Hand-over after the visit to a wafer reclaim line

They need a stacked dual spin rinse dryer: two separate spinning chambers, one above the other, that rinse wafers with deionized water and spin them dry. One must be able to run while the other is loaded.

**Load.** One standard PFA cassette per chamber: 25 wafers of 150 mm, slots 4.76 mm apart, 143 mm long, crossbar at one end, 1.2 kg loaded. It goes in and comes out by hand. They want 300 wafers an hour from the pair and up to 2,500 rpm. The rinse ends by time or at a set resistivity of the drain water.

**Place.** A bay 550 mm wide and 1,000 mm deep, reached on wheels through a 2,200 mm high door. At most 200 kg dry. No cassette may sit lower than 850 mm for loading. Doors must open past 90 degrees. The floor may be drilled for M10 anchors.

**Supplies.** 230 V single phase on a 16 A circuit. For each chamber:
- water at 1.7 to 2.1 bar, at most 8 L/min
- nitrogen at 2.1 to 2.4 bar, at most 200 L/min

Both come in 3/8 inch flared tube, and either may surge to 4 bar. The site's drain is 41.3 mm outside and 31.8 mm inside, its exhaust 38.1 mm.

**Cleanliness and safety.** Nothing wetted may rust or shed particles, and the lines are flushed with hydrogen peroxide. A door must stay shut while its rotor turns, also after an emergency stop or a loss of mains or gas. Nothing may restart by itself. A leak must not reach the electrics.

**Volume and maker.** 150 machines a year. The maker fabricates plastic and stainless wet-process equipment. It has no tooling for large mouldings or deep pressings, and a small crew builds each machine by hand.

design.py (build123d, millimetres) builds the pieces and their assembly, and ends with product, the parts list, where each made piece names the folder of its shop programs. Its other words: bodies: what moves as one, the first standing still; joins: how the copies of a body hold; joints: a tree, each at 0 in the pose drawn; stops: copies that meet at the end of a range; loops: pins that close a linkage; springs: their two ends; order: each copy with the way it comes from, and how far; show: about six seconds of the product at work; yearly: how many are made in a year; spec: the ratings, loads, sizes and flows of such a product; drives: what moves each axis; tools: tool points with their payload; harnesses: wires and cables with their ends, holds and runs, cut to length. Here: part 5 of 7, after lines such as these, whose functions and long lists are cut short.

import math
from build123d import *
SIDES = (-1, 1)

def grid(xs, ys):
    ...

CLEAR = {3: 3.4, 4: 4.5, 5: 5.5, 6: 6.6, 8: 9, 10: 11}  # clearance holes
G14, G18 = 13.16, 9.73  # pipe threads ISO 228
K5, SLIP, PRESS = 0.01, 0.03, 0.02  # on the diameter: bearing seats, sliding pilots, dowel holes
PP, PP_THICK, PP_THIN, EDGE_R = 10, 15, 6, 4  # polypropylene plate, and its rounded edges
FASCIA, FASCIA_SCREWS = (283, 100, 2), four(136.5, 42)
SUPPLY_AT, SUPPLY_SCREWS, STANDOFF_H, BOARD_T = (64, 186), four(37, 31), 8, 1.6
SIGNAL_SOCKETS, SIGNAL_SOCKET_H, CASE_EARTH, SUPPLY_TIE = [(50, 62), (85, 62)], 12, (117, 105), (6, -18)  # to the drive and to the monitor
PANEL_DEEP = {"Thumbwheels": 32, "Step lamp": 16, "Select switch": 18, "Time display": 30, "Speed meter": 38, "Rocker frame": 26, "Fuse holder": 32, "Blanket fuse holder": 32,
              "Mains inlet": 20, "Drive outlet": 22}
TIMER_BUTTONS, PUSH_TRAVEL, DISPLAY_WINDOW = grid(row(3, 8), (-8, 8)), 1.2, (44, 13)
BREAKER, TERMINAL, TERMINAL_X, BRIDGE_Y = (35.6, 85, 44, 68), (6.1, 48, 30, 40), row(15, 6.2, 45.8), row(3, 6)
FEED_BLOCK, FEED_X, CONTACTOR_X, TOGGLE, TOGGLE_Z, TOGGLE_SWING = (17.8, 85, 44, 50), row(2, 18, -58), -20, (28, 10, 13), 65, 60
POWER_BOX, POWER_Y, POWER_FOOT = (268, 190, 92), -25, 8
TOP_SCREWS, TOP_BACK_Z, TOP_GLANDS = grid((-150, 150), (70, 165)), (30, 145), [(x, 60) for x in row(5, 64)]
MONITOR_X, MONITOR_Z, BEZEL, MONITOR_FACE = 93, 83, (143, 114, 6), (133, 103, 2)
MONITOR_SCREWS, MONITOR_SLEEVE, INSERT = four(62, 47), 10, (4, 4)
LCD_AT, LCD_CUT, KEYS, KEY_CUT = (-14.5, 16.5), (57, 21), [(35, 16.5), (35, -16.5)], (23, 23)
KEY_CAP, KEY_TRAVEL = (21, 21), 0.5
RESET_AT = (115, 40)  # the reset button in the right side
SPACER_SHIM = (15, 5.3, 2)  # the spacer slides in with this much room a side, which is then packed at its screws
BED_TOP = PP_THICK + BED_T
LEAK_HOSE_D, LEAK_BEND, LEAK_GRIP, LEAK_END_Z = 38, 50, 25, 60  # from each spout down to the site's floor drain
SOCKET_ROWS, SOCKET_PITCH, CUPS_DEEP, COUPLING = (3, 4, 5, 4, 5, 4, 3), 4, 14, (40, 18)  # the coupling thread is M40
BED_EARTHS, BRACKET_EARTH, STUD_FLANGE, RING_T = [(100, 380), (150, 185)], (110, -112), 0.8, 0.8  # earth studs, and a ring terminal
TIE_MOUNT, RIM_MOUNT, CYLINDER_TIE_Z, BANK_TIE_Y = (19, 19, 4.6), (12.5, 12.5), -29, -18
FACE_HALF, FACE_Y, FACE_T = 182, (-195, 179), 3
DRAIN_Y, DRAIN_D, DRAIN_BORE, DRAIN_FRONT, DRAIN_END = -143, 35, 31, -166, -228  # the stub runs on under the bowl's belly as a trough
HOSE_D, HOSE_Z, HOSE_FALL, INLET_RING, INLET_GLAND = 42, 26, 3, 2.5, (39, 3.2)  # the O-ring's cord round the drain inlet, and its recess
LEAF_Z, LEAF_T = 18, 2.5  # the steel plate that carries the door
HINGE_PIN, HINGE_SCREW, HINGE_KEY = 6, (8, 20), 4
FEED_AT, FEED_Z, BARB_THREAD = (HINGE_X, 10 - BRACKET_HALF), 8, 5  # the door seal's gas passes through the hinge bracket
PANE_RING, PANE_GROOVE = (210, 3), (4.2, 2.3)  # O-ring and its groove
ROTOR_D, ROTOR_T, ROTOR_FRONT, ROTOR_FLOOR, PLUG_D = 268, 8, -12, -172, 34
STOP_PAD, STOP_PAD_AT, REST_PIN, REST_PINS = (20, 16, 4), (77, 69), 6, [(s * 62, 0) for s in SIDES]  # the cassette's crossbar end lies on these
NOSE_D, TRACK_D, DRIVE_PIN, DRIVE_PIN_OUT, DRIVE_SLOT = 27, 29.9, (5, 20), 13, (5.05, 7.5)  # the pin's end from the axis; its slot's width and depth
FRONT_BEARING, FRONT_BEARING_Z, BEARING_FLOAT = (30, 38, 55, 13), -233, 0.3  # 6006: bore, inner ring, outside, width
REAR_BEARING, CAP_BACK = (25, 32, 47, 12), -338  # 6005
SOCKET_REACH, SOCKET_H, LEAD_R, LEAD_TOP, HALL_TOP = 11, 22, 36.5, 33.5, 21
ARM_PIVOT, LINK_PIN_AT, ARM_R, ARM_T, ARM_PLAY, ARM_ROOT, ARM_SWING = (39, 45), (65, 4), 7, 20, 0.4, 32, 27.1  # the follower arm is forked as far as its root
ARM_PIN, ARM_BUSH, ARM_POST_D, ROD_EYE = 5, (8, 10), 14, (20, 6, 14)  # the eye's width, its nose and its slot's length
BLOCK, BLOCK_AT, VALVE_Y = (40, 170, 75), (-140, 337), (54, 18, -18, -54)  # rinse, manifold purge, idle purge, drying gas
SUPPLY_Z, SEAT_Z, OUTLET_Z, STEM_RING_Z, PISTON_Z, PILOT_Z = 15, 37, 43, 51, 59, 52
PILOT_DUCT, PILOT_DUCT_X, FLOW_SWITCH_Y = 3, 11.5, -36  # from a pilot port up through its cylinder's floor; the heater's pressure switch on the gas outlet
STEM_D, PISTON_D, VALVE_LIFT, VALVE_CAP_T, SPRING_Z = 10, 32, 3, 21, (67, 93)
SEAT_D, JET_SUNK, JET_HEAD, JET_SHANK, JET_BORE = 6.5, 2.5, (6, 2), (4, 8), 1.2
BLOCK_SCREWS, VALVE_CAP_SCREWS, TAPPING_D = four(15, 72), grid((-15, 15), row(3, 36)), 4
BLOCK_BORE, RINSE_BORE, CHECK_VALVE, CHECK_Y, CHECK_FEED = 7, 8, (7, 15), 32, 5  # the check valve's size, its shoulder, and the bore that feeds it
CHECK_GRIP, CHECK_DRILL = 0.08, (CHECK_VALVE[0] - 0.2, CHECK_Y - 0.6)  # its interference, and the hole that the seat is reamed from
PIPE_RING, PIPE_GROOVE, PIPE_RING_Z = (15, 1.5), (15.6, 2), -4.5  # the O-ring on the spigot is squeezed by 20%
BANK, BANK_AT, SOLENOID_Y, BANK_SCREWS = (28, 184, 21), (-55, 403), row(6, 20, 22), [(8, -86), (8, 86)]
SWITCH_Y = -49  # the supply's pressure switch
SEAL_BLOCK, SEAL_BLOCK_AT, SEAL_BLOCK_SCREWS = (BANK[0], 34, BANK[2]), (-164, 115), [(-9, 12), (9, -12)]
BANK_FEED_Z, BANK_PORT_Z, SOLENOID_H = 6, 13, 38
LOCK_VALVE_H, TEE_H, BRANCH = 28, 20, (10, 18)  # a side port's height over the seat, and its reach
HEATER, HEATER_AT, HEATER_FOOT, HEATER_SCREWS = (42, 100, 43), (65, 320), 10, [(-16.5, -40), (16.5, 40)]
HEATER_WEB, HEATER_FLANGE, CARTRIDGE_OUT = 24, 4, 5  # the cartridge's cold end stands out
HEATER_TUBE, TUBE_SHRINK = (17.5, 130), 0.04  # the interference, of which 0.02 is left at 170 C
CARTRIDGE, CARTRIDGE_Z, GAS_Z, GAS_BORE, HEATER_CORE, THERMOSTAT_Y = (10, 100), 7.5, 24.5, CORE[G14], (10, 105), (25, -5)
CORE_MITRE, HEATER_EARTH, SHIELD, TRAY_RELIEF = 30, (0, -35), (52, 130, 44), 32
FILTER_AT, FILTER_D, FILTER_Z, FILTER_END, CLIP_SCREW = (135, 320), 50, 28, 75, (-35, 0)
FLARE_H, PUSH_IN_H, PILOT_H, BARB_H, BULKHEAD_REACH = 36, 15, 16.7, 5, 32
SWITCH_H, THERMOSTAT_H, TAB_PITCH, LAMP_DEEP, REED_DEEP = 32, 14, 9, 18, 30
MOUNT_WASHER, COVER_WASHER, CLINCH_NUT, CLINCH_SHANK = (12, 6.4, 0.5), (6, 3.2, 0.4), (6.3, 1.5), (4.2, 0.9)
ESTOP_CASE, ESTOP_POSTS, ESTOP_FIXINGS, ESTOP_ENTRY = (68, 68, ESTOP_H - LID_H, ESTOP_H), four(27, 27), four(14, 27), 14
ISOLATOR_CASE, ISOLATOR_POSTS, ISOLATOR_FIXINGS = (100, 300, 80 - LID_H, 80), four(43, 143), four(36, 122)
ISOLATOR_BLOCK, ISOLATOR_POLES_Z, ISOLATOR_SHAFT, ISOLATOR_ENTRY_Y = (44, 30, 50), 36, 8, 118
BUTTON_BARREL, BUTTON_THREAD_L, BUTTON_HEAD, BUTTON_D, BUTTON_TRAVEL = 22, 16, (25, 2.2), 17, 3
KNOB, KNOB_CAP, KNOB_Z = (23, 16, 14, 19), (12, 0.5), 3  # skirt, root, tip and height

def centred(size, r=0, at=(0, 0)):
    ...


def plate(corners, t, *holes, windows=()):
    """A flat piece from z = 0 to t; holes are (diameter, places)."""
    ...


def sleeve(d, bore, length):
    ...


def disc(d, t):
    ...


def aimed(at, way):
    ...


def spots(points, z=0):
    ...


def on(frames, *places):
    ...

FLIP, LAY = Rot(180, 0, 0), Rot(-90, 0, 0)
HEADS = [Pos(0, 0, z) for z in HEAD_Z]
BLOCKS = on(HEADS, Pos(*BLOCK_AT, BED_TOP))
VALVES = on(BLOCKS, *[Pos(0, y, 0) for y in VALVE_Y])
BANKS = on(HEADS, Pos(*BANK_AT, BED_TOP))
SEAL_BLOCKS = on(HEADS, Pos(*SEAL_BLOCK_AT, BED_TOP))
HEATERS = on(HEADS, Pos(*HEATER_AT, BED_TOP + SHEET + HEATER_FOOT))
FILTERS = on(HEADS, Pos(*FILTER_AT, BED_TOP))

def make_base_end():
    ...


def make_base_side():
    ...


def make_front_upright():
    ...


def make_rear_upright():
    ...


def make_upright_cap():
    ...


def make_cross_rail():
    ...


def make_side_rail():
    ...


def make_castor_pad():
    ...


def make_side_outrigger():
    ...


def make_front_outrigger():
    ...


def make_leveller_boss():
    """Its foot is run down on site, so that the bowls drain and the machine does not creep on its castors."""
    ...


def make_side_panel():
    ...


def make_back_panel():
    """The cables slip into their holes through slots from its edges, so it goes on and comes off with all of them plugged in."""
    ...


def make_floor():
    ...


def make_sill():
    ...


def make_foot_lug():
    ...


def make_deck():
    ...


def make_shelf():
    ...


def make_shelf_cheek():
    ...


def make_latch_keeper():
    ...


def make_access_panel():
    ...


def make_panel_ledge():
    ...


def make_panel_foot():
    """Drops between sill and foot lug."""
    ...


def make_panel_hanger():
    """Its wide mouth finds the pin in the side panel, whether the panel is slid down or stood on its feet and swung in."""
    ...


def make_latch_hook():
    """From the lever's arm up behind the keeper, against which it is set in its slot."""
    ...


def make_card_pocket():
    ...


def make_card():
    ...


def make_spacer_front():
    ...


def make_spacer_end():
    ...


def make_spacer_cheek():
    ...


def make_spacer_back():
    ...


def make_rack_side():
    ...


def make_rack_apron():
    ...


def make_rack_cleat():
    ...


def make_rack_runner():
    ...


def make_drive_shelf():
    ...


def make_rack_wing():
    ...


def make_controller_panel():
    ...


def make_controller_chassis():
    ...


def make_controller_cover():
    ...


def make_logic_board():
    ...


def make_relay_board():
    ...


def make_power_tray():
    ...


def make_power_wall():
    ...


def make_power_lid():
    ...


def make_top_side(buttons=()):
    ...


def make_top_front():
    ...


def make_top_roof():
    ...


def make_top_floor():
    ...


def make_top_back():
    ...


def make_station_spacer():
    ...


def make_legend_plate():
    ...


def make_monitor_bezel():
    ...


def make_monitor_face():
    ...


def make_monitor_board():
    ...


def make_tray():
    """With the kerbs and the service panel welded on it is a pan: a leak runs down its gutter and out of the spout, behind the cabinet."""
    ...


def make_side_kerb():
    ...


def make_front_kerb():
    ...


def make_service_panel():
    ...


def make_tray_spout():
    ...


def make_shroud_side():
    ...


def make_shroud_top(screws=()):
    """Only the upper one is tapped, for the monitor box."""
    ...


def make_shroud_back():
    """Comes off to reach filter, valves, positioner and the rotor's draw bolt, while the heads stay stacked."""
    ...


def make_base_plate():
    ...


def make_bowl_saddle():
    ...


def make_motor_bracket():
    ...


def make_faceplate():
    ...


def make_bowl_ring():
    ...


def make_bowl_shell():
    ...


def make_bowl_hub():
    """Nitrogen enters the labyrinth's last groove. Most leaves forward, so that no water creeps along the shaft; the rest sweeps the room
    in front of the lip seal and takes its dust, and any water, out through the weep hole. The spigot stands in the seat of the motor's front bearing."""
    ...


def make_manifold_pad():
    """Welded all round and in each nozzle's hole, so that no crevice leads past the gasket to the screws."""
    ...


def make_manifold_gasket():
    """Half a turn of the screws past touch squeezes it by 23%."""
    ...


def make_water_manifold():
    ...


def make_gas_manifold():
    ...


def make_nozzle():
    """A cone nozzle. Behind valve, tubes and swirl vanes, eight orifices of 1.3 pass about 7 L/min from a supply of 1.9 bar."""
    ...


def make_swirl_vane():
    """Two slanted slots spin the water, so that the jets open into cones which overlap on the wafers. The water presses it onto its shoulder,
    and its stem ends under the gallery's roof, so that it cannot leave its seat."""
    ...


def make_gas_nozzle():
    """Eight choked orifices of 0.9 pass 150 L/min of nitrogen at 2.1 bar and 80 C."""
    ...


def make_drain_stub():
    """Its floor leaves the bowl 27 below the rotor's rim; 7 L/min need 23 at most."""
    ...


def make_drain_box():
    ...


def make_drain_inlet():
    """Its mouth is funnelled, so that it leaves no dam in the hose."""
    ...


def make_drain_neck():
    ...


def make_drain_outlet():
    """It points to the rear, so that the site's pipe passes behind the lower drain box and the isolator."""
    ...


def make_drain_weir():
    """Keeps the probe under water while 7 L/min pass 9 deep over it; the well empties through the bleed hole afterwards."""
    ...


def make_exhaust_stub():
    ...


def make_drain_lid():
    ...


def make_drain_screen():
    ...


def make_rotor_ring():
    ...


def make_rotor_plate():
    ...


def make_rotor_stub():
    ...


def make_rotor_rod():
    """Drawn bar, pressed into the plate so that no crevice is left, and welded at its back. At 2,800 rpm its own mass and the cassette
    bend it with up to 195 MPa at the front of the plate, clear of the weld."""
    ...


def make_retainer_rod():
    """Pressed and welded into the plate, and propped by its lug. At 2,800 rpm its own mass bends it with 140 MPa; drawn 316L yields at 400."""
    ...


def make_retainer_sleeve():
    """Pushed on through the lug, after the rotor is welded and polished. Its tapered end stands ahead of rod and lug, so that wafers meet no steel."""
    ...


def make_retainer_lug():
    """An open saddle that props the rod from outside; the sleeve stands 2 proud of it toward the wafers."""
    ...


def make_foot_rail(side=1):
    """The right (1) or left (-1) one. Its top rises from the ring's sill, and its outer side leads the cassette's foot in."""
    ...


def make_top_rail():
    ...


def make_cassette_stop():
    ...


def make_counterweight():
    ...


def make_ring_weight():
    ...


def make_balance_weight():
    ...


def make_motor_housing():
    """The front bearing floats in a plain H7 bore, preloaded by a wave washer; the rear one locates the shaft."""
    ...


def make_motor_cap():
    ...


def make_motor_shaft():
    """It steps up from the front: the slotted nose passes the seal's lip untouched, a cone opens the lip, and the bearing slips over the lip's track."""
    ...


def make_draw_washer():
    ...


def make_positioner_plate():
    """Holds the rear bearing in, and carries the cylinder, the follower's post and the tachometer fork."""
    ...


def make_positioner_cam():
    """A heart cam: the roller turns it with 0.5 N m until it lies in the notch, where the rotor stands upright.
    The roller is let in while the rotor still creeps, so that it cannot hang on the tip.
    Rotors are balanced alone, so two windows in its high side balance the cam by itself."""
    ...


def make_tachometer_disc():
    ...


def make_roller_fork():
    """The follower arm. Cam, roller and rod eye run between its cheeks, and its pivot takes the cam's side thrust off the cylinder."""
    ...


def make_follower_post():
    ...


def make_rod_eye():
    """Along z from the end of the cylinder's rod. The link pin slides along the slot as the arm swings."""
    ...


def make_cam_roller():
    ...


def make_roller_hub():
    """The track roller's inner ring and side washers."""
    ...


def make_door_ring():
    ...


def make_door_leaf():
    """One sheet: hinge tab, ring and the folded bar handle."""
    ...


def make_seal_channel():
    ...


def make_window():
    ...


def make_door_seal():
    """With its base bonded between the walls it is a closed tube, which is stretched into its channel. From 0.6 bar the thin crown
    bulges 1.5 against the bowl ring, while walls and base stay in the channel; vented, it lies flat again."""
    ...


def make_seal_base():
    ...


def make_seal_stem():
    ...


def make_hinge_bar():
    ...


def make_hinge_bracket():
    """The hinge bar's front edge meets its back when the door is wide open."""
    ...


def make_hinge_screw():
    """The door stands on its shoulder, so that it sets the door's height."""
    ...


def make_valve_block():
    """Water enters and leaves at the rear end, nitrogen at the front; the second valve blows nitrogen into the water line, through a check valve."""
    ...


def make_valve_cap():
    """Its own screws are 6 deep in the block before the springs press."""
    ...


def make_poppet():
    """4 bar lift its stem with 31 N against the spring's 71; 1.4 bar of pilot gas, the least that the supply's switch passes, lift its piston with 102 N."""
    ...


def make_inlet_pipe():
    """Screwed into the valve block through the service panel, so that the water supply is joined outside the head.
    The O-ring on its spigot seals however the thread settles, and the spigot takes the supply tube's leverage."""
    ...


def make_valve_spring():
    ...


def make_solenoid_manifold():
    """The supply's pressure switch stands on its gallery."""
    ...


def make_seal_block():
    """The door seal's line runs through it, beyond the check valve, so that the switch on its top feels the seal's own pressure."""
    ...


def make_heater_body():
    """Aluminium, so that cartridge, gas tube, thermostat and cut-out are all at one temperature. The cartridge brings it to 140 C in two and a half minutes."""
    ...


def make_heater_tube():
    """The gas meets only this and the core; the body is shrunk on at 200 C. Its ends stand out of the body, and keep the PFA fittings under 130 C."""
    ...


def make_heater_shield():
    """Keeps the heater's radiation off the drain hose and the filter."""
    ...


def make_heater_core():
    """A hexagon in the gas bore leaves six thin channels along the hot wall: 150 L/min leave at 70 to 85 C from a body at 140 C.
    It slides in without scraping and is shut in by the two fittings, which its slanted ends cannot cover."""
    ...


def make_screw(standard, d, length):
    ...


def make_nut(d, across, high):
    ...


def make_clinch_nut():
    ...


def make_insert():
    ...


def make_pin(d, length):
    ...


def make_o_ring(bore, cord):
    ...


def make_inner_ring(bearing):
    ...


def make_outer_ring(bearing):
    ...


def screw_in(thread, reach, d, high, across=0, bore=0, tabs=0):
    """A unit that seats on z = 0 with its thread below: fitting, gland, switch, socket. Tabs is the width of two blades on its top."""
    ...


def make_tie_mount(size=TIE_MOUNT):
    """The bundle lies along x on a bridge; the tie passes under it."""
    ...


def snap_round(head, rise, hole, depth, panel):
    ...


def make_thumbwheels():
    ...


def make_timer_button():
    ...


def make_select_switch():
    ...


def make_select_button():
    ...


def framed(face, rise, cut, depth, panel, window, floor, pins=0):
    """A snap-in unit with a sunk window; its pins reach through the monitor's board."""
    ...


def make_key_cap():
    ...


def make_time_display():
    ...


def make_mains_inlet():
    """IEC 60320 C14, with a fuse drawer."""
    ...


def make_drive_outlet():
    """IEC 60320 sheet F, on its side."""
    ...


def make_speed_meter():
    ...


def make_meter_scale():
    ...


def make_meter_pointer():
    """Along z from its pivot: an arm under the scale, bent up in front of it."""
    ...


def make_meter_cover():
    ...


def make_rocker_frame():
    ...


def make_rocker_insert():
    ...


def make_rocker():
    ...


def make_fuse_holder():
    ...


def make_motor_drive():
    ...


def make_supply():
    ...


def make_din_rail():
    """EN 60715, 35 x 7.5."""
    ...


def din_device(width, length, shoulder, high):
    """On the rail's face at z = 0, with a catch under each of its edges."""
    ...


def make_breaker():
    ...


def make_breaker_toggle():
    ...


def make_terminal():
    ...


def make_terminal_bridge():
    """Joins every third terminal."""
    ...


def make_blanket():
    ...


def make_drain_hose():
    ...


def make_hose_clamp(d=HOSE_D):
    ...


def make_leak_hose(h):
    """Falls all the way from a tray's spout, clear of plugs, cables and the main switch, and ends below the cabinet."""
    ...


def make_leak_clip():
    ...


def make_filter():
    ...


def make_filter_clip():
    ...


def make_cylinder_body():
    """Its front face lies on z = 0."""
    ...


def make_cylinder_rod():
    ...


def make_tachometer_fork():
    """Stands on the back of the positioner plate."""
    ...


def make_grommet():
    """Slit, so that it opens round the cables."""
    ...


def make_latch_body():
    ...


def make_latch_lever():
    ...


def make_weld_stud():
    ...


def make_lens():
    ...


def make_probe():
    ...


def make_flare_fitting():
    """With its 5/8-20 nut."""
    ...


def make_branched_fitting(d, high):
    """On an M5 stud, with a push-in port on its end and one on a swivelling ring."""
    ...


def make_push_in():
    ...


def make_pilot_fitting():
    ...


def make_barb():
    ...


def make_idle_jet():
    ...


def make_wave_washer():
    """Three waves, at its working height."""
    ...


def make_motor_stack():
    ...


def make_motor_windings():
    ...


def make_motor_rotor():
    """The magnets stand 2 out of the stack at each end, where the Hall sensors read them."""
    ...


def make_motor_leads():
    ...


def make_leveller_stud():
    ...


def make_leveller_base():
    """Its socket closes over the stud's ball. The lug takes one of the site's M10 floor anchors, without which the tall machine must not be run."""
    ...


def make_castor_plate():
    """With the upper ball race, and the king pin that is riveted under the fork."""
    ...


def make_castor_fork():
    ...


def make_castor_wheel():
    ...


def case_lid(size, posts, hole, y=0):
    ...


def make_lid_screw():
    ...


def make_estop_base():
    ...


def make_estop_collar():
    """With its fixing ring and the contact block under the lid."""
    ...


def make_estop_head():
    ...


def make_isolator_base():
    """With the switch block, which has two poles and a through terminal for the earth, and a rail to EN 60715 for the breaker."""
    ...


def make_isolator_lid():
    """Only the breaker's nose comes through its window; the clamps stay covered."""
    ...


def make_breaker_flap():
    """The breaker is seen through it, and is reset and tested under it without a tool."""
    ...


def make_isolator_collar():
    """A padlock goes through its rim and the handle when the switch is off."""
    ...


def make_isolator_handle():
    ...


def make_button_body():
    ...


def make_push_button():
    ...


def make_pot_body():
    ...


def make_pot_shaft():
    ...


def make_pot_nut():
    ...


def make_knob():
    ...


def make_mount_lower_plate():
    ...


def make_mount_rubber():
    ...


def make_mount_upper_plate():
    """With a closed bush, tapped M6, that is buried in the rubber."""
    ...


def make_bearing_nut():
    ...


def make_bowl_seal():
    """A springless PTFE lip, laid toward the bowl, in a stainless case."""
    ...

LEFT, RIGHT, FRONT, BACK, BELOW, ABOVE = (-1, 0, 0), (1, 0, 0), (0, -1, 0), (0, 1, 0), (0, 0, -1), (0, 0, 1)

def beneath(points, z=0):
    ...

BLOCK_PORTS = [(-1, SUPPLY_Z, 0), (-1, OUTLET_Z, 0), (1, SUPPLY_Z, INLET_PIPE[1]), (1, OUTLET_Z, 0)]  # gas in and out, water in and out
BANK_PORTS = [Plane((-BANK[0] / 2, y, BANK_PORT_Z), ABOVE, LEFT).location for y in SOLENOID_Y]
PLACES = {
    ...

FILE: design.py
    # valves, gas heaters and filters
    "Valve block": BLOCKS,
    "Valve cap": on(BLOCKS, Pos(0, 0, BLOCK[2])),
    "Idle jet": on(BLOCKS, Pos(0, VALVE_Y[2], SEAT_Z - JET_SUNK)),
    "Purge check valve": on(BLOCKS, aimed((0, CHECK_Y, OUTLET_Z), BACK)),
    "Poppet": VALVES,
    "Stem ring": on(VALVES, Pos(0, 0, STEM_RING_Z)),
    "Piston ring": on(VALVES, Pos(0, 0, BLOCK[2] - VALVE_LIFT - 4)),
    "Valve spring": on(VALVES, Pos(0, 0, SPRING_Z[0])),
    "Valve cap screw": on(BLOCKS, *spots(VALVE_CAP_SCREWS, BLOCK[2] + VALVE_CAP_T)),
    "Valve block screw": on(BLOCKS, *spots(BLOCK_SCREWS, BLOCK[2] + VALVE_CAP_T)),
    "Inlet pipe": on(BLOCKS, aimed((0, BLOCK[1] / 2, SUPPLY_Z), BACK)),
    "Pipe ring": on(BLOCKS, aimed((0, BLOCK[1] / 2 + PIPE_RING_Z, SUPPLY_Z), BACK)),
    "Block fitting": on(BLOCKS, *[aimed((0, s * (BLOCK[1] / 2 + out), z), (0, s, 0)) for s, z, out in BLOCK_PORTS]),
    "Pilot fitting": on(BLOCKS, *[aimed((BLOCK[0] / 2, y, PILOT_Z), RIGHT) for y in VALVE_Y]),
    "Gas tapping": on(BLOCKS, aimed((BLOCK[0] / 2, VALVE_Y[3], SUPPLY_Z), RIGHT)),
    "Purge restrictor": on(BLOCKS, aimed((BLOCK[0] / 2, VALVE_Y[2], SUPPLY_Z), RIGHT)),
    "Supply pressure switch": on(BANKS, Pos(0, SWITCH_Y, BANK[2])),
    "Heater pressure switch": on(BLOCKS, Plane((BLOCK[0] / 2, FLOW_SWITCH_Y, OUTLET_Z), BACK, RIGHT).location),
    "Solenoid manifold": BANKS,
    "Solenoid": on(BANKS, *spots(grid([0], SOLENOID_Y), BANK[2])),
    "Solenoid fitting": on(BANKS, *BANK_PORTS[:4]),
    "Seal check valve": on(BANKS, BANK_PORTS[4]),
    "Positioner tee": on(BANKS, BANK_PORTS[5]),
    "Solenoid feed": on(BANKS, aimed((0, -BANK[1] / 2, BANK_FEED_Z), FRONT)),
    "Manifold tie mount": on(BANKS, Pos(BANK[0] / 2, BANK_TIE_Y, BANK[2] / 2) * Plane.YZ.location),
    "Solenoid manifold screw": on(BANKS, *spots(BANK_SCREWS, BANK[2])),
    "Seal block": SEAL_BLOCKS,
    "Seal block fitting": on(SEAL_BLOCKS, *[aimed((0, s * SEAL_BLOCK[1] / 2, BANK_FEED_Z), (0, s, 0)) for s in SIDES]),
    "Seal pressure switch": on(SEAL_BLOCKS, Pos(0, 0, SEAL_BLOCK[2])),
    "Seal block screw": on(SEAL_BLOCKS, *spots(SEAL_BLOCK_SCREWS, SEAL_BLOCK[2])),
    "Heater body": HEATERS,
    "Heater tube": on(HEATERS, aimed((0, 0, GAS_Z), BACK)),
    "Heater core": on(HEATERS, aimed((0, 0, GAS_Z), BACK)),
    "Heater cartridge": on(HEATERS, aimed((0, HEATER[1] / 2 + CARTRIDGE_OUT, CARTRIDGE_Z), FRONT)),
    "Cartridge set screw": on(HEATERS, aimed(((CARTRIDGE[0] - SLIP) / 2 + 5, 0, CARTRIDGE_Z), RIGHT)),
    "Heater thermostat": on(HEATERS, Pos(0, THERMOSTAT_Y[0], HEATER[2])),
    "Heater cut-out": on(HEATERS, Pos(0, THERMOSTAT_Y[1], HEATER[2])),
    "Heater earth screw": on(HEATERS, Pos(*HEATER_EARTH, HEATER[2] + RING_T)),
    "Heater fitting": on(HEATERS, *[aimed((0, s * HEATER_TUBE[1] / 2, GAS_Z), (0, s, 0)) for s in SIDES]),
    "Heater foot": on(HEATERS, *beneath(HEATER_SCREWS)),
    "Heater shield": on(HEADS, Pos(*HEATER_AT, BED_TOP)),
    "Heater screw": on(HEATERS, *spots(HEATER_SCREWS, HEATER_FLANGE)),
    "Gas filter": on(FILTERS, Pos(0, 0, FILTER_Z) * LAY),
    "Filter clip": FILTERS,
    "Filter clip screw": on(FILTERS, Pos(*CLIP_SCREW, 4)),
}


def placed(name, piece):
    return [place * piece for place in PLACES[name]]


if __name__ == "__main__":
    assembly = Compound(children=[
        *placed("Base end", make_base_end()),  # Base end
        *placed("Base side", make_base_side()),  # Base side
        *placed("Front upright", make_front_upright()),  # Front upright
        *placed("Rear upright", make_rear_upright()),  # Rear upright
        *placed("Upright cap", make_upright_cap()),  # Upright cap
        *placed("Cross rail", make_cross_rail()),  # Cross rail
        *placed("Side rail", make_side_rail()),  # Side rail
        *placed("Castor pad", make_castor_pad()),  # Castor pad
        *placed("Side outrigger", make_side_outrigger()),  # Side outrigger
        *placed("Front outrigger", make_front_outrigger()),  # Front outrigger
        *placed("Castor plate", make_castor_plate()),  # Castor plate
        *placed("Castor fork", make_castor_fork()),  # Castor fork
        *placed("Castor wheel", make_castor_wheel()),  # Castor wheel
        *placed("Castor screw", make_screw("ISO4762", 8, 10)),  # Castor screw
        *placed("Leveller boss", make_leveller_boss()),  # Leveller boss
        *placed("Leveller nut", make_nut(10, 16, 5)),  # Leveller nut
        *placed("Leveller stud", make_leveller_stud()),  # Leveller stud
        *placed("Leveller base", make_leveller_base()),  # Leveller base
        *placed("Frame earth stud", make_weld_stud()),  # Frame earth stud
        *placed("Frame earth nut", make_nut(4, 7, 3.2)),  # Frame earth nut
        *placed("Frame tie mount", make_tie_mount()),  # Frame tie mount
        *placed("Rail tie mount", make_tie_mount()),  # Rail tie mount
        *placed("Side panel", make_side_panel()),  # Side panel
        *placed("Side panel screw", make_screw("ISO7380", 5, 20)),  # Side panel screw
        *placed("Side pin", make_pin(6, 26)),  # Side pin
        *placed("Foot lug", make_foot_lug()),  # Foot lug
        *placed("Back panel", make_back_panel()),  # Back panel
        *placed("Back panel screw", make_screw("ISO7380", 5, 10)),  # Back panel screw
        *placed("Cord gland", screw_in(16, 8, 19, 22, 20, 7)),  # Cord gland
        *placed("Isolator base", make_isolator_base()),  # Isolator base
        *placed("Isolator lid", make_isolator_lid()),  # Isolator lid
        *placed("Isolator collar", make_isolator_collar()),  # Isolator collar
        *placed("Isolator handle", make_isolator_handle()),  # Isolator handle
        *placed("Breaker flap", make_breaker_flap()),  # Breaker flap
        *placed("Isolator lid screw", make_lid_screw()),  # Isolator lid screw
        *placed("Isolator gland", screw_in(16, 8, 19, 22, 20, 7)),  # Isolator gland
        *placed("Isolator screw", make_screw("ISO7380", 4, 16)),  # Isolator screw
        *placed("Isolator washer", sleeve(9, 4.3, 0.8)),  # Isolator washer
        *placed("Isolator nut", make_nut(4, 7, 3.2)),  # Isolator nut
        *placed("Grommet", make_grommet()),  # Grommet
        *placed("Floor", make_floor()),  # Floor
        *placed("Floor screw", make_screw("ISO7380", 5, 20)),  # Floor screw
        *placed("Sill", make_sill()),  # Sill
        *placed("Deck", make_deck()),  # Deck
        *placed("Shelf", make_shelf()),  # Shelf
        *placed("Shelf screw", make_screw("ISO7380", 5, 20)),  # Shelf screw
        *placed("Shelf cheek", make_shelf_cheek()),  # Shelf cheek
        *placed("Latch keeper", make_latch_keeper()),  # Latch keeper
        *placed("Access panel", make_access_panel()),  # Access panel
        *placed("Panel ledge", make_panel_ledge()),  # Panel ledge
        *placed("Panel foot", make_panel_foot()),  # Panel foot
        *placed("Panel hanger", make_panel_hanger()),  # Panel hanger
        *placed("Latch body", make_latch_body()),  # Latch body
        *placed("Latch lever", make_latch_lever()),  # Latch lever
        *placed("Latch hook", make_latch_hook()),  # Latch hook
        *placed("Latch hook screw", make_screw("ISO4762", 4, 10)),  # Latch hook screw
        *placed("Card pocket", make_card_pocket()),  # Card pocket
        *placed("Card", make_card()),  # Card
        *placed("Pocket screw", make_screw("ISO7380", 3, 16)),  # Pocket screw
        *placed("Spacer front", make_spacer_front()),  # Spacer front

        *placed("Spacer end", make_spacer_end()),  # Spacer end
        *placed("Spacer cheek", make_spacer_cheek()),  # Spacer cheek
        *placed("Spacer back", make_spacer_back()),  # Spacer back
        *placed("Spacer shim", sleeve(*SPACER_SHIM)),  # Spacer shim
        *placed("Spacer screw", make_screw("ISO7380", 5, 16)),  # Spacer screw
        *placed("Rack side", make_rack_side()),  # Rack side
        *placed("Rack apron", make_rack_apron()),  # Rack apron
        *placed("Rack cleat", make_rack_cleat()),  # Rack cleat
        *placed("Apron screw", make_screw("ISO7380", 5, 20)),  # Apron screw
        *placed("Rack runner", make_rack_runner()),  # Rack runner
        *placed("Drive shelf", make_drive_shelf()),  # Drive shelf
        *placed("Rack wing", make_rack_wing()),  # Rack wing
        *placed("Motor drive", make_motor_drive()),  # Motor drive
        *placed("Motor drive screw", make_screw("ISO7380", 4, 12)),  # Motor drive screw
        *placed("Controller panel", make_controller_panel()),  # Controller panel
        *placed("Controller chassis", make_controller_chassis()),  # Controller chassis
        *placed("Controller cover", make_controller_cover()),  # Controller cover
        *placed("Controller cover washer", sleeve(*COVER_WASHER)),  # Controller cover washer
        *placed("Controller cover screw", make_screw("ISO7380", 3, 6)),  # Controller cover screw
        *placed("Controller screw", make_screw("ISO7380", 4, 16)),  # Controller screw
        *placed("Thumbwheels", make_thumbwheels()),  # Thumbwheels
        *placed("Timer button", make_timer_button()),  # Timer button
        *placed("Step lamp", snap_round(7.5, 5, 6, PANEL_DEEP["Step lamp"], FASCIA[2])),  # Step lamp
        *placed("Select switch", make_select_switch()),  # Select switch
        *placed("Select button", make_select_button()),  # Select button
        *placed("Time display", make_time_display()),  # Time display
        *placed("Display filter", plate(centred(DISPLAY_WINDOW, 1), 1)),  # Display filter
        *placed("Speed meter", make_speed_meter()),  # Speed meter
        *placed("Meter scale", make_meter_scale()),  # Meter scale
        *placed("Meter pointer", make_meter_pointer()),  # Meter pointer
        *placed("Meter cover", make_meter_cover()),  # Meter cover
        *placed("Rocker frame", make_rocker_frame()),  # Rocker frame
        *placed("Rocker insert", make_rocker_insert()),  # Rocker insert
        *placed("Rocker", make_rocker()),  # Rocker
        *placed("Fuse holder", make_fuse_holder()),  # Fuse holder
        *placed("Fuse holder nut", make_nut(12, 15, 3)),  # Fuse holder nut
        *placed("Blanket fuse holder", make_fuse_holder()),  # Blanket fuse holder
        *placed("Blanket fuse nut", make_nut(12, 15, 3)),  # Blanket fuse nut
        *placed("Potentiometer", make_pot_body()),  # Potentiometer
        *placed("Potentiometer shaft", make_pot_shaft()),  # Potentiometer shaft
        *placed("Potentiometer nut", make_pot_nut()),  # Potentiometer nut
        *placed("Speed knob", make_knob()),  # Speed knob
        *placed("Bright knob cap", disc(*KNOB_CAP)),  # Bright knob cap
        *placed("Black knob cap", disc(*KNOB_CAP)),  # Black knob cap
        *placed("Board standoff", sleeve(6, 3, STANDOFF_H)),  # Board standoff
        *placed("Logic board", make_logic_board()),  # Logic board
        *placed("Relay board", make_relay_board()),  # Relay board
        *placed("Board screw", make_screw("ISO7380", 3, 6)),  # Board screw
        *placed("Supply", make_supply()),  # Supply
        *placed("Supply screw", make_screw("ISO7380", 3, 6)),  # Supply screw
        *placed("Controller socket", screw_in(32, CUPS_DEEP, *COUPLING)),  # Controller socket
        *placed("Controller socket nut", make_nut(32, 38, 5)),  # Controller socket nut
        *placed("Mains inlet", make_mains_inlet()),  # Mains inlet
        *placed("Signal socket", screw_in(16, SOCKET_REACH, 16, SIGNAL_SOCKET_H, 19)),  # Signal socket
        *placed("Signal socket nut", make_nut(16, 19, 3)),  # Signal socket nut
        *placed("Monitor socket", screw_in(16, SOCKET_REACH, 16, SIGNAL_SOCKET_H, 19)),  # Monitor socket
        *placed("Monitor socket nut", make_nut(16, 19, 3)),  # Monitor socket nut
        *placed("Chassis earth stud", make_weld_stud()),  # Chassis earth stud
        *placed("Chassis earth nut", make_nut(4, 7, 3.2)),  # Chassis earth nut
        *placed("Supply tie mount", make_tie_mount()),  # Supply tie mount
        *placed("Power tray", make_power_tray()),  # Power tray
        *placed("Power tray nut", make_clinch_nut()),  # Power tray nut
        *placed("DIN rail nut", make_clinch_nut()),  # DIN rail nut
        *placed("Power wall", make_power_wall()),  # Power wall
        *placed("Power lid", make_power_lid()),  # Power lid
        *placed("Power cover screw", make_screw("ISO7380", 3, 6)),  # Power cover screw
        *placed("Power box foot", sleeve(14, CLEAR[4], POWER_FOOT)),  # Power box foot
        *placed("Power box screw", make_screw("ISO4762", 4, 20)),  # Power box screw
        *placed("DIN rail", make_din_rail()),  # DIN rail
        *placed("DIN rail screw", make_screw("ISO7380", 3, 6)),  # DIN rail screw
        *placed("Breaker", make_breaker()),  # Breaker
        *placed("Breaker toggle", make_breaker_toggle()),  # Breaker toggle
        *placed("Feed block", din_device(*FEED_BLOCK)),  # Feed block
        *placed("Contactor", din_device(*BREAKER[:3], 60)),  # Contactor
        *placed("Terminal", make_terminal()),  # Terminal
        *placed("Terminal bridge", make_terminal_bridge()),  # Terminal bridge
        *placed("Power gland", screw_in(16, 8, 19, 22, 20, 7)),  # Power gland
        *placed("Power gland nut", make_nut(16, 22, 5)),  # Power gland nut
        *placed("Drive outlet", make_drive_outlet()),  # Drive outlet
        *placed("Power earth stud", make_weld_stud()),  # Power earth stud
        *placed("Power earth nut", make_nut(4, 7, 3.2)),  # Power earth nut
        *placed("Cover earth stud", make_weld_stud()),  # Cover earth stud
        *placed("Cover earth nut", make_nut(4, 7, 3.2)),  # Cover earth nut
        *placed("Power tie mount", make_tie_mount()),  # Power tie mount
        *placed("Top side", make_top_side()),  # Top side
        *placed("Right top side", make_top_side([RESET_AT])),  # Right top side
        *placed("Top front", make_top_front()),  # Top front
        *placed("Top floor", make_top_floor()),  # Top floor
        *placed("Top roof", make_top_roof()),  # Top roof
        *placed("Top back", make_top_back()),  # Top back
        *placed("Top floor screw", make_screw("ISO4762", 5, 20)),  # Top floor screw
        *placed("Top back screw", make_screw("ISO7380", 4, 16)),  # Top back screw
        *placed("Top gland", screw_in(16, 8, 19, 22, 20, 7)),  # Top gland
        *placed("Signal gland", screw_in(16, 8, 19, 22, 20, 5)),  # Signal gland
        *placed("Monitor bezel", make_monitor_bezel()),  # Monitor bezel
        *placed("Monitor insert", make_insert()),  # Monitor insert
        *placed("Monitor face", make_monitor_face()),  # Monitor face
        *placed("Monitor display", framed((60, 24), 1, LCD_CUT, 12, MONITOR_FACE[2], (56, 20), 0.5, pins=4)),  # Monitor display
        *placed("Monitor key", framed((26, 26), 1, KEY_CUT, 10, MONITOR_FACE[2], KEY_CAP, -3 - KEY_TRAVEL, pins=2)),  # Monitor key
        *placed("Key cap", make_key_cap()),  # Key cap
        *placed("Monitor board", make_monitor_board()),  # Monitor board
        *placed("Monitor sleeve", sleeve(7, CLEAR[3], MONITOR_SLEEVE)),  # Monitor sleeve
        *placed("Monitor screw", make_screw("ISO4762", 3, 25)),  # Monitor screw
        *placed("Station spacer", make_station_spacer()),  # Station spacer
        *placed("Legend plate", make_legend_plate()),  # Legend plate
        *placed("Station base", make_estop_base()),  # Station base
        *placed("Station lid", case_lid(ESTOP_CASE, ESTOP_POSTS, BUTTON_BARREL + 0.2)),  # Station lid
        *placed("Station lid screw", make_lid_screw()),  # Station lid screw
        *placed("Station collar", make_estop_collar()),  # Station collar
        *placed("Stop mushroom", make_estop_head()),  # Stop mushroom
        *placed("Station screw", make_screw("ISO7380", 4, 20)),  # Station screw
        *placed("Reset switch", make_button_body()),  # Reset switch
        *placed("Reset button", make_push_button()),  # Reset button
        *placed("Reset switch nut", make_nut(BUTTON_BARREL, 25, 3)),  # Reset switch nut
        *placed("Tray", make_tray()),  # Tray
        *placed("Side kerb", make_side_kerb()),  # Side kerb
        *placed("Front kerb", make_front_kerb()),  # Front kerb
        *placed("Service panel", make_service_panel()),  # Service panel
        *placed("Tray spout", make_tray_spout()),  # Tray spout
        *placed("Lower leak hose", make_leak_hose(0)),  # Lower leak hose
        *placed("Upper leak hose", make_leak_hose(1)),  # Upper leak hose
        *placed("Leak hose clamp", make_hose_clamp(LEAK_HOSE_D)),  # Leak hose clamp
        *placed("Leak hose clip", make_leak_clip()),  # Leak hose clip
        *placed("Leak clip screw", make_screw("ISO7380", 4, 12)),  # Leak clip screw
        *placed("Lower shroud side", make_shroud_side()),  # Lower shroud side
        *placed("Lower shroud top", make_shroud_top()),  # Lower shroud top
        *placed("Lower shroud back", make_shroud_back()),  # Lower shroud back
        *placed("Upper shroud side", make_shroud_side()),  # Upper shroud side
        *placed("Upper shroud top", make_shroud_top(TOP_SCREWS)),  # Upper shroud top
        *placed("Upper shroud back", make_shroud_back()),  # Upper shroud back
        *placed("Shroud back screw", make_screw("ISO7380", 4, 16)),  # Shroud back screw
        *placed("Shroud screw", make_screw("ISO7380", 4, 20)),  # Shroud screw
        *placed("Base plate", make_base_plate()),  # Base plate
        *placed("Lower head screw", make_screw("ISO4762", 5, 40)),  # Lower head screw
        *placed("Upper head screw", make_screw("ISO4762", 5, 25)),  # Upper head screw
        *placed("Mount lower plate", make_mount_lower_plate()),  # Mount lower plate
        *placed("Mount rubber", make_mount_rubber()),  # Mount rubber
        *placed("Mount upper plate", make_mount_upper_plate()),  # Mount upper plate
        *placed("Mount washer", sleeve(*MOUNT_WASHER)),  # Mount washer
        *placed("Mount screw", make_screw("ISO4762", 6, 10)),  # Mount screw
        *placed("Bowl saddle", make_bowl_saddle()),  # Bowl saddle
        *placed("Motor bracket", make_motor_bracket()),  # Motor bracket
        *placed("Inlet bulkhead", screw_in(20, BULKHEAD_REACH, 22, 26, 27, 6.4)),  # Inlet bulkhead
        *placed("Head socket", screw_in(32, CUPS_DEEP, *COUPLING)),  # Head socket
        *placed("Drive socket", screw_in(16, PP + 4, 20, SOCKET_H, 20)),  # Drive socket
        *placed("Base earth stud", make_weld_stud()),  # Base earth stud
        *placed("Bowl earth stud", make_weld_stud()),  # Bowl earth stud
        *placed("Base earth nut", make_nut(4, 7, 3.2)),  # Base earth nut
        *placed("Bowl earth nut", make_nut(4, 7, 3.2)),  # Bowl earth nut
        *placed("Base tie mount", make_tie_mount()),  # Base tie mount
        *placed("Bracket tie mount", make_tie_mount()),  # Bracket tie mount
        *placed("Faceplate", make_faceplate()),  # Faceplate
        *placed("Faceplate stud", make_weld_stud()),  # Faceplate stud
        *placed("Faceplate nut", make_nut(4, 7, 3.2)),  # Faceplate nut
        *placed("Lamp bezel", screw_in(8, LAMP_DEEP, 11, 2.5)),  # Lamp bezel
        *placed("Lamp nut", make_nut(8, 10, 2)),  # Lamp nut
        *placed("Heater lens", make_lens()),  # Heater lens
        *placed("Power lens", make_lens()),  # Power lens
        *placed("Sealed lens", make_lens()),  # Sealed lens
        *placed("Hole plug", snap_round(10.5, 1.5, 8, 8, FACE_T)),  # Hole plug
        *placed("Start switch", make_button_body()),  # Start switch
        *placed("Start button", make_push_button()),  # Start button
        *placed("Stop switch", make_button_body()),  # Stop switch
        *placed("Stop button", make_push_button()),  # Stop button
        *placed("Switch nut", make_nut(BUTTON_BARREL, 25, 3)),  # Switch nut
        *placed("Door switch", screw_in(6, REED_DEEP, 6, 0)),  # Door switch
        *placed("Door switch nut", make_nut(6, 10, 3)),  # Door switch nut
        *placed("Faceplate tie mount", make_tie_mount()),  # Faceplate tie mount
        *placed("Rim tie mount", make_tie_mount(RIM_MOUNT)),  # Rim tie mount
        *placed("Bowl ring", make_bowl_ring()),  # Bowl ring
        *placed("Bowl shell", make_bowl_shell()),  # Bowl shell
        *placed("Bowl hub", make_bowl_hub()),  # Bowl hub
        *placed("Bowl seal", make_bowl_seal()),  # Bowl seal
        *placed("Purge fitting", make_push_in()),  # Purge fitting
        *placed("Manifold pad", make_manifold_pad()),  # Manifold pad
        *placed("Manifold gasket", make_manifold_gasket()),  # Manifold gasket
        *placed("Water manifold", make_water_manifold()),  # Water manifold
        *placed("Gas manifold", make_gas_manifold()),  # Gas manifold
        *placed("Nozzle", make_nozzle()),  # Nozzle
        *placed("Swirl vane", make_swirl_vane()),  # Swirl vane
        *placed("Gas nozzle", make_gas_nozzle()),  # Gas nozzle
        *placed("Manifold screw", make_screw("ISO4762", 4, 30)),  # Manifold screw
        *placed("Manifold fitting", make_flare_fitting()),  # Manifold fitting
        *placed("Blanket heater", make_blanket()),  # Blanket heater
        *placed("Drain stub", make_drain_stub()),  # Drain stub
        *placed("Drain hose", make_drain_hose()),  # Drain hose
        *placed("Hose clamp", make_hose_clamp()),  # Hose clamp
        *placed("Drain box", make_drain_box()),  # Drain box
        *placed("Drain inlet", make_drain_inlet()),  # Drain inlet
        *placed("Inlet ring", make_o_ring(DRAIN_D, INLET_RING)),  # Inlet ring
        *placed("Drain neck", make_drain_neck()),  # Drain neck
        *placed("Drain outlet", make_drain_outlet()),  # Drain outlet
        *placed("Drain weir", make_drain_weir()),  # Drain weir
        *placed("Drain screen", make_drain_screen()),  # Drain screen
        *placed("Drain lid", make_drain_lid()),  # Drain lid
        *placed("Exhaust stub", make_exhaust_stub()),  # Exhaust stub
        *placed("Drain lid screw", make_screw("ISO7380", 4, 20)),  # Drain lid screw
        *placed("Drain box screw", make_screw("ISO7380", 5, 20)),  # Drain box screw
        *placed("Resistivity probe", make_probe()),  # Resistivity probe
        *placed("Rotor ring", make_rotor_ring()),  # Rotor ring
        *placed("Rotor plate", make_rotor_plate()),  # Rotor plate
        *placed("Rotor stub", make_rotor_stub()),  # Rotor stub
        *placed("Stub ring", make_o_ring(17, 1.5)),  # Stub ring
        *placed("Drive pin", make_pin(*DRIVE_PIN)),  # Drive pin
        *placed("Rotor rod", make_rotor_rod()),  # Rotor rod
        *placed("Retainer rod", make_retainer_rod()),  # Retainer rod
        *placed("Retainer sleeve", make_retainer_sleeve()),  # Retainer sleeve
        *placed("Retainer lug", make_retainer_lug()),  # Retainer lug
        *placed("Foot rail", make_foot_rail()),  # Foot rail
        *placed("Left foot rail", make_foot_rail(-1)),  # Left foot rail
        *placed("Top rail", make_top_rail()),  # Top rail
        *placed("Cassette stop", make_cassette_stop()),  # Cassette stop
        *placed("Rest pin", make_pin(REST_PIN, ROTOR_T + STOP_PAD[2])),  # Rest pin
        *placed("Plate trim screw", make_screw("ISO4026", 8, 8)),  # Plate trim screw
        *placed("Counterweight", make_counterweight()),  # Counterweight
        *placed("Ring weight", make_ring_weight()),  # Ring weight
        *placed("Balance weight", make_balance_weight()),  # Balance weight
        *placed("Weight screw", make_screw("ISO7380", 5, 10)),  # Weight screw
        *placed("Trim screw", make_screw("ISO7380", 3, 6)),  # Trim screw
        *placed("Motor housing", make_motor_housing()),  # Motor housing
        *placed("Motor cap", make_motor_cap()),  # Motor cap
        *placed("Motor shaft", make_motor_shaft()),  # Motor shaft
        *placed("Motor stator", make_motor_stack()),  # Motor stator
        *placed("Motor windings", make_motor_windings()),  # Motor windings
        *placed("Motor leads", make_motor_leads()),  # Motor leads
        *placed("Motor magnets", make_motor_rotor()),  # Motor magnets
        *placed("Motor socket", screw_in(16, SOCKET_REACH, 20, SOCKET_H, 20)),  # Motor socket
        *placed("Front bearing inner", make_inner_ring(FRONT_BEARING)),  # Front bearing inner
        *placed("Front bearing outer", make_outer_ring(FRONT_BEARING)),  # Front bearing outer
        *placed("Wave washer", make_wave_washer()),  # Wave washer
        *placed("Rear bearing inner", make_inner_ring(REAR_BEARING)),  # Rear bearing inner
        *placed("Rear bearing outer", make_outer_ring(REAR_BEARING)),  # Rear bearing outer
        *placed("Bearing nut", make_bearing_nut()),  # Bearing nut
        *placed("Motor screw", make_screw("ISO4762", 6, 25)),  # Motor screw
        *placed("Motor cap screw", make_screw("ISO4762", 5, 25)),  # Motor cap screw
        *placed("Draw washer", make_draw_washer()),  # Draw washer
        *placed("Draw bolt", make_screw("ISO4762", 8, 180)),  # Draw bolt
        *placed("Positioner plate", make_positioner_plate()),  # Positioner plate
        *placed("Positioner cam", make_positioner_cam()),  # Positioner cam
        *placed("Cam set screw", make_screw("ISO4026", 5, 10)),  # Cam set screw
        *placed("Tachometer disc", make_tachometer_disc()),  # Tachometer disc
        *placed("Disc screw", make_screw("ISO7380", 3, 6)),  # Disc screw
        *placed("Tachometer fork", make_tachometer_fork()),  # Tachometer fork
        *placed("Tachometer screw", make_screw("ISO4762", 3, 6)),  # Tachometer screw
        *placed("Cylinder body", make_cylinder_body()),  # Cylinder body
        *placed("Cylinder rod", make_cylinder_rod()),  # Cylinder rod
        *placed("Cylinder screw", make_screw("ISO7380", 5, 12)),  # Cylinder screw
        *placed("Cylinder fitting", make_push_in()),  # Cylinder fitting
        *placed("Cylinder tie mount", make_tie_mount()),  # Cylinder tie mount
        *placed("Rod eye", make_rod_eye()),  # Rod eye
        *placed("Roller fork", make_roller_fork()),  # Roller fork
        *placed("Fork stud", make_screw("ISO4026", 6, 20)),  # Fork stud
        *placed("Roller pin", make_pin(ARM_PIN, ARM_T)),  # Roller pin
        *placed("Cam roller", make_cam_roller()),  # Cam roller
        *placed("Roller hub", make_roller_hub()),  # Roller hub
        *placed("Follower post", make_follower_post()),  # Follower post
        *placed("Follower bush", sleeve(ARM_BUSH[1] + 2 * PRESS, ARM_BUSH[0], ARM_T)),  # Follower bush
        *placed("Follower washer", sleeve(15, 5.3, 1)),  # Follower washer
        *placed("Follower screw", make_screw("ISO4762", 5, 45)),  # Follower screw
        *placed("Door ring", make_door_ring()),  # Door ring
        *placed("Door leaf", make_door_leaf()),  # Door leaf
        *placed("Seal channel", make_seal_channel()),  # Seal channel
        *placed("Window", make_window()),  # Window
        *placed("Window ring", make_o_ring(*PANE_RING)),  # Window ring
        *placed("Door seal", make_door_seal()),  # Door seal
        *placed("Seal base", make_seal_base()),  # Seal base
        *placed("Seal stem", make_seal_stem()),  # Seal stem
        *placed("Door screw", make_screw("ISO4762", 4, 20)),  # Door screw
        *placed("Door magnet", screw_in(4, LEAF_T, 10, LEAF_Z - 3)),  # Door magnet
        *placed("Door bumper", screw_in(4, LEAF_T, 10, LEAF_Z)),  # Door bumper
        *placed("Grey hinge bar", make_hinge_bar()),  # Grey hinge bar
        *placed("Cream hinge bar", make_hinge_bar()),  # Cream hinge bar
        *placed("Hinge bar screw", make_screw("ISO7380", 4, 20)),  # Hinge bar screw
        *placed("Hinge bracket", make_hinge_bracket()),  # Hinge bracket
        *placed("Hinge bracket screw", make_screw("ISO4762", 4, 16)),  # Hinge bracket screw
        *placed("Hinge bracket nut", make_nut(4, 7, 3.2)),  # Hinge bracket nut
        *placed("Hinge pin", make_pin(HINGE_PIN, 24)),  # Hinge pin
        *placed("Hinge screw", make_hinge_screw()),  # Hinge screw
        *placed("Hinge jam nut", make_nut(8, 13, 4)),  # Hinge jam nut
        *placed("Hinge barb", make_barb()),  # Hinge barb
        *placed("Door barb", make_barb()),  # Door barb
        *placed("Feed barb", make_barb()),  # Feed barb
        *placed("Valve block", make_valve_block()),  # Valve block
        *placed("Valve cap", make_valve_cap()),  # Valve cap
        *placed("Idle jet", make_idle_jet()),  # Idle jet
        *placed("Purge check valve", sleeve(CHECK_VALVE[0] + CHECK_GRIP, 4, CHECK_VALVE[1])),  # Purge check valve
        *placed("Poppet", make_poppet()),  # Poppet
        *placed("Stem ring", make_o_ring(7, 1.5)),  # Stem ring
        *placed("Piston ring", make_o_ring(28, 2)),  # Piston ring
        *placed("Valve spring", make_valve_spring()),  # Valve spring
        *placed("Valve cap screw", make_screw("ISO4762", 4, 40)),  # Valve cap screw
        *placed("Valve block screw", make_screw("ISO4762", 4, 100)),  # Valve block screw
        *placed("Inlet pipe", make_inlet_pipe()),  # Inlet pipe
        *placed("Pipe ring", make_o_ring(*PIPE_RING)),  # Pipe ring
        *placed("Block fitting", make_flare_fitting()),  # Block fitting
        *placed("Pilot fitting", make_pilot_fitting()),  # Pilot fitting
        *placed("Gas tapping", make_pilot_fitting()),  # Gas tapping
        *placed("Purge restrictor", make_pilot_fitting()),  # Purge restrictor
        *placed("Supply pressure switch", screw_in(G18, 8, 17, SWITCH_H, tabs=4.8)),  # Supply pressure switch
        *placed("Heater pressure switch", screw_in(G18, 8, 17, SWITCH_H, tabs=4.8)),  # Heater pressure switch
        *placed("Solenoid manifold", make_solenoid_manifold()),  # Solenoid manifold
        *placed("Solenoid", screw_in(5, 5, 19, SOLENOID_H, tabs=2.8)),  # Solenoid
        *placed("Solenoid fitting", make_push_in()),  # Solenoid fitting
        *placed("Seal check valve", make_branched_fitting(9.8, LOCK_VALVE_H)),  # Seal check valve
        *placed("Positioner tee", make_branched_fitting(9, TEE_H)),  # Positioner tee
        *placed("Solenoid feed", make_push_in()),  # Solenoid feed
        *placed("Manifold tie mount", make_tie_mount()),  # Manifold tie mount
        *placed("Solenoid manifold screw", make_screw("ISO4762", 4, 25)),  # Solenoid manifold screw
        *placed("Seal block", make_seal_block()),  # Seal block
        *placed("Seal block fitting", make_push_in()),  # Seal block fitting
        *placed("Seal pressure switch", screw_in(G18, 8, 17, SWITCH_H, tabs=4.8)),  # Seal pressure switch
        *placed("Seal block screw", make_screw("ISO4762", 4, 25)),  # Seal block screw
        *placed("Heater body", make_heater_body()),  # Heater body
        *placed("Heater tube", make_heater_tube()),  # Heater tube
        *placed("Heater core", make_heater_core()),  # Heater core
        *placed("Heater cartridge", make_pin(CARTRIDGE[0] - SLIP, CARTRIDGE[1])),  # Heater cartridge
        *placed("Cartridge set screw", make_screw("ISO4026", 4, 5)),  # Cartridge set screw
        *placed("Heater thermostat", screw_in(4, 5, 16, THERMOSTAT_H, tabs=4.8)),  # Heater thermostat
        *placed("Heater cut-out", screw_in(4, 5, 16, THERMOSTAT_H, tabs=4.8)),  # Heater cut-out
        *placed("Heater earth screw", make_screw("ISO4762", 4, 6)),  # Heater earth screw
        *placed("Heater fitting", make_flare_fitting()),  # Heater fitting
        *placed("Heater foot", sleeve(12, CLEAR[4], HEATER_FOOT)),  # Heater foot
        *placed("Heater shield", make_heater_shield()),  # Heater shield
        *placed("Heater screw", make_screw("ISO4762", 4, 20)),  # Heater screw
        *placed("Gas filter", make_filter()),  # Gas filter
        *placed("Filter clip", make_filter_clip()),  # Filter clip
        *placed("Filter clip screw", make_screw("ISO7380", 4, 8)),  # Filter clip screw
    ])


# ---------------------------------------------------------------- pieces
def made(name, material, finish, *threads):
    return {"folder": name.lower().replace(" ", "_"), "material": material, "finish": finish, **({"threads": list(threads)} if threads else {})}


def bought(name, material, finish, grams, *threads):
    return {"bought": name, "material": material, "finish": finish, "grams": grams, **({"threads": list(threads)} if threads else {})}


def standard(name):
    return {"bought": name, "material": "stainless steel 304", "finish": "stainless steel"}


def ball_bearing(number):
    return {"bought": f"BEARING {number}", "material": "stainless steel 440C", "finish": "stainless steel"}


def thread(is_male, d, pitch, start, end):
    return {"male": is_male, "d": d, "pitch": pitch, "from": start, "to": end}


def male(d, pitch, reach):
    return thread(True, d, pitch, (0, 0, 0), (0, 0, -reach))


def tapped(points, d, pitch, z0, z1):
    return [thread(False, d, pitch, (x, y, z0), (x, y, z1)) for x, y in points]


STEEL, WETTED = ("stainless steel 304", "stainless steel"), ("stainless steel 316L", "stainless steel")
ALLOY, BOARD = ("aluminium 6061-T6", "aluminium"), ("FR4", "green")
CREAM, GREY, WHITE = ("PP", "#c4be8a plastic"), ("PP", "#b4b9b4 plastic"), ("PP", "#dcdcd4 plastic")
CASTOR = "swivel castor, top plate 77 x 67, 75 x 25 polyurethane, 75 kg"
LEVELLER = "bolt-down levelling foot M10 x 80, steel base 50 with anchor lug, 350 kg"
LATCH = "flush lever latch 36 x 80 with trigger catch"
METER = "edgewise panel meter 1 mA, snap-in"
TIMER = "push-wheel switch, 3 decades, BCD with diodes, snap-in"
SELECT = "snap-in miniature push switch 6 mm, 0.5 A"
M12_A, M12_B = [f"panel socket M12, 4 pins, {code}-coded, M16 x 1.5 stud" for code in "AB"]
ROCKER = "snap-in rocker switch 31 x 19 with paddle, 2-pole changeover with centre off, 250 V 16 A"
DISPLAY = "LED display, 3 digits, 5 V, snap-in bezel"
KEY = "sealed short-travel key 26 x 26, 24 V 50 mA, snap-in"
SPEED_KNOB = "fluted control knob with cap, for shaft 6 mm D, 19 high, skirt 23"

MAIN_SWITCH = "enclosed rotary isolator 2-pole, 230 V 25 A, padlockable, with a rail and a clear flap for 2 modules, 100 x 300 x 80"
MCB = "circuit breaker with 30 mA residual-current trip (RCBO), 2-pole C13 230 V"
HEATER_FUSE, BLANKET_FUSE = [f"panel fuse holder 6.3 x 32 with slow-blow fuse {amps} A" for amps in (2.5, 4)]
POT = "rotary potentiometer 16 mm, 10k linear, D shaft 20, M7"
SOCKET = "circular panel socket M40, 28 pins, 250 V 13 A, M32 x 1.5 stud"
ESTOP = "emergency stop station 68 x 68 with rear entry, 40 mm head, 2 NC"
MOUNT = "rubber buffer mount 25 x 20 M6, stud 10 mm and tapped hole"
LAMP = "panel indicator lamp 8 mm with raised lens, LED, 24 V DC"
BUTTON = "panel push button 22 mm, momentary, raised, 5 A, coloured head, for a 3 mm panel"
RESET_BUTTON = "insulated panel push button 22 mm, momentary, 1 NO, 250 V 5 A, for a panel up to 12 mm"
MOTOR = "frameless torque motor 85 x 13, bore 51, 1.4 N m, Hall sensors"
TRACK_ROLLER = "sealed stainless needle bearing track roller NATR 5 PP, 5 x 16 x 12"
AIR_CYLINDER = "compact air cylinder 25 x 25, spring return, non-rotating rod, inside thread M6"
GLAND = bought("sealing cable gland M16 x 1.5 for 7 mm cable, nylon", "PA6", "light grey plastic", 6.4, male(16, 1.5, 8))
FLARE = bought("PFA flare fitting G1/4 for 3/8 inch tube", "PFA", "white plastic", 12, male(G14, 1.337, 9))
PUSH_IN = bought("straight push-in fitting M5 for 4 mm tube", "nickel brass", "nickel", 4, male(5, 0.8, 4))
GAS_SWITCH = bought("miniature pressure switch G1/8, closes at 1.4 bar, 250 V 3 A", "PA6", "black plastic", 30, male(G18, 0.907, 8))
BARB = bought("hose barb M3 x 5 for tube of 2 mm bore", "stainless steel 316", "stainless steel", 0.5, male(3, 0.5, BARB_THREAD))
HOSE_CLIP = bought("worm-drive hose clip 32 to 50", "stainless steel 304", "stainless steel", 20)
WELD_STUD = bought("stainless weld stud M4 x 12 with 5.5 flange", "stainless steel 304", "stainless steel", 1.2, thread(True, 4, 0.7, (0, 0, 1), (0, 0, 12)))
CLINCH = {"bought": "CLINCH M3", "material": "zinc steel", "finish": "zinc steel"}
TIE_BASE = bought("self-adhesive cable tie mount 19 x 19", "PA6", "white plastic", 0.9)
ISOLATOR_ENTRY = thread(False, 16, 1.5, *[(0, y - ISOLATOR_CASE[1] / 2, ISOLATOR_POLES_Z) for y in (0, 8)])

PIECES = {
    # frame
    "Base end": STEEL,
    "Base side": STEEL,
    "Front upright": STEEL,
    "Rear upright": STEEL,
    "Upright cap": STEEL,
    "Cross rail": STEEL,
    "Side rail": STEEL,
    "Castor pad": STEEL,
    "Side outrigger": STEEL,
    "Front outrigger": STEEL,
    "Castor plate": bought(CASTOR, "zinc steel", "zinc steel", 153),
    "Castor fork": bought(CASTOR, "zinc steel", "zinc steel", 194),
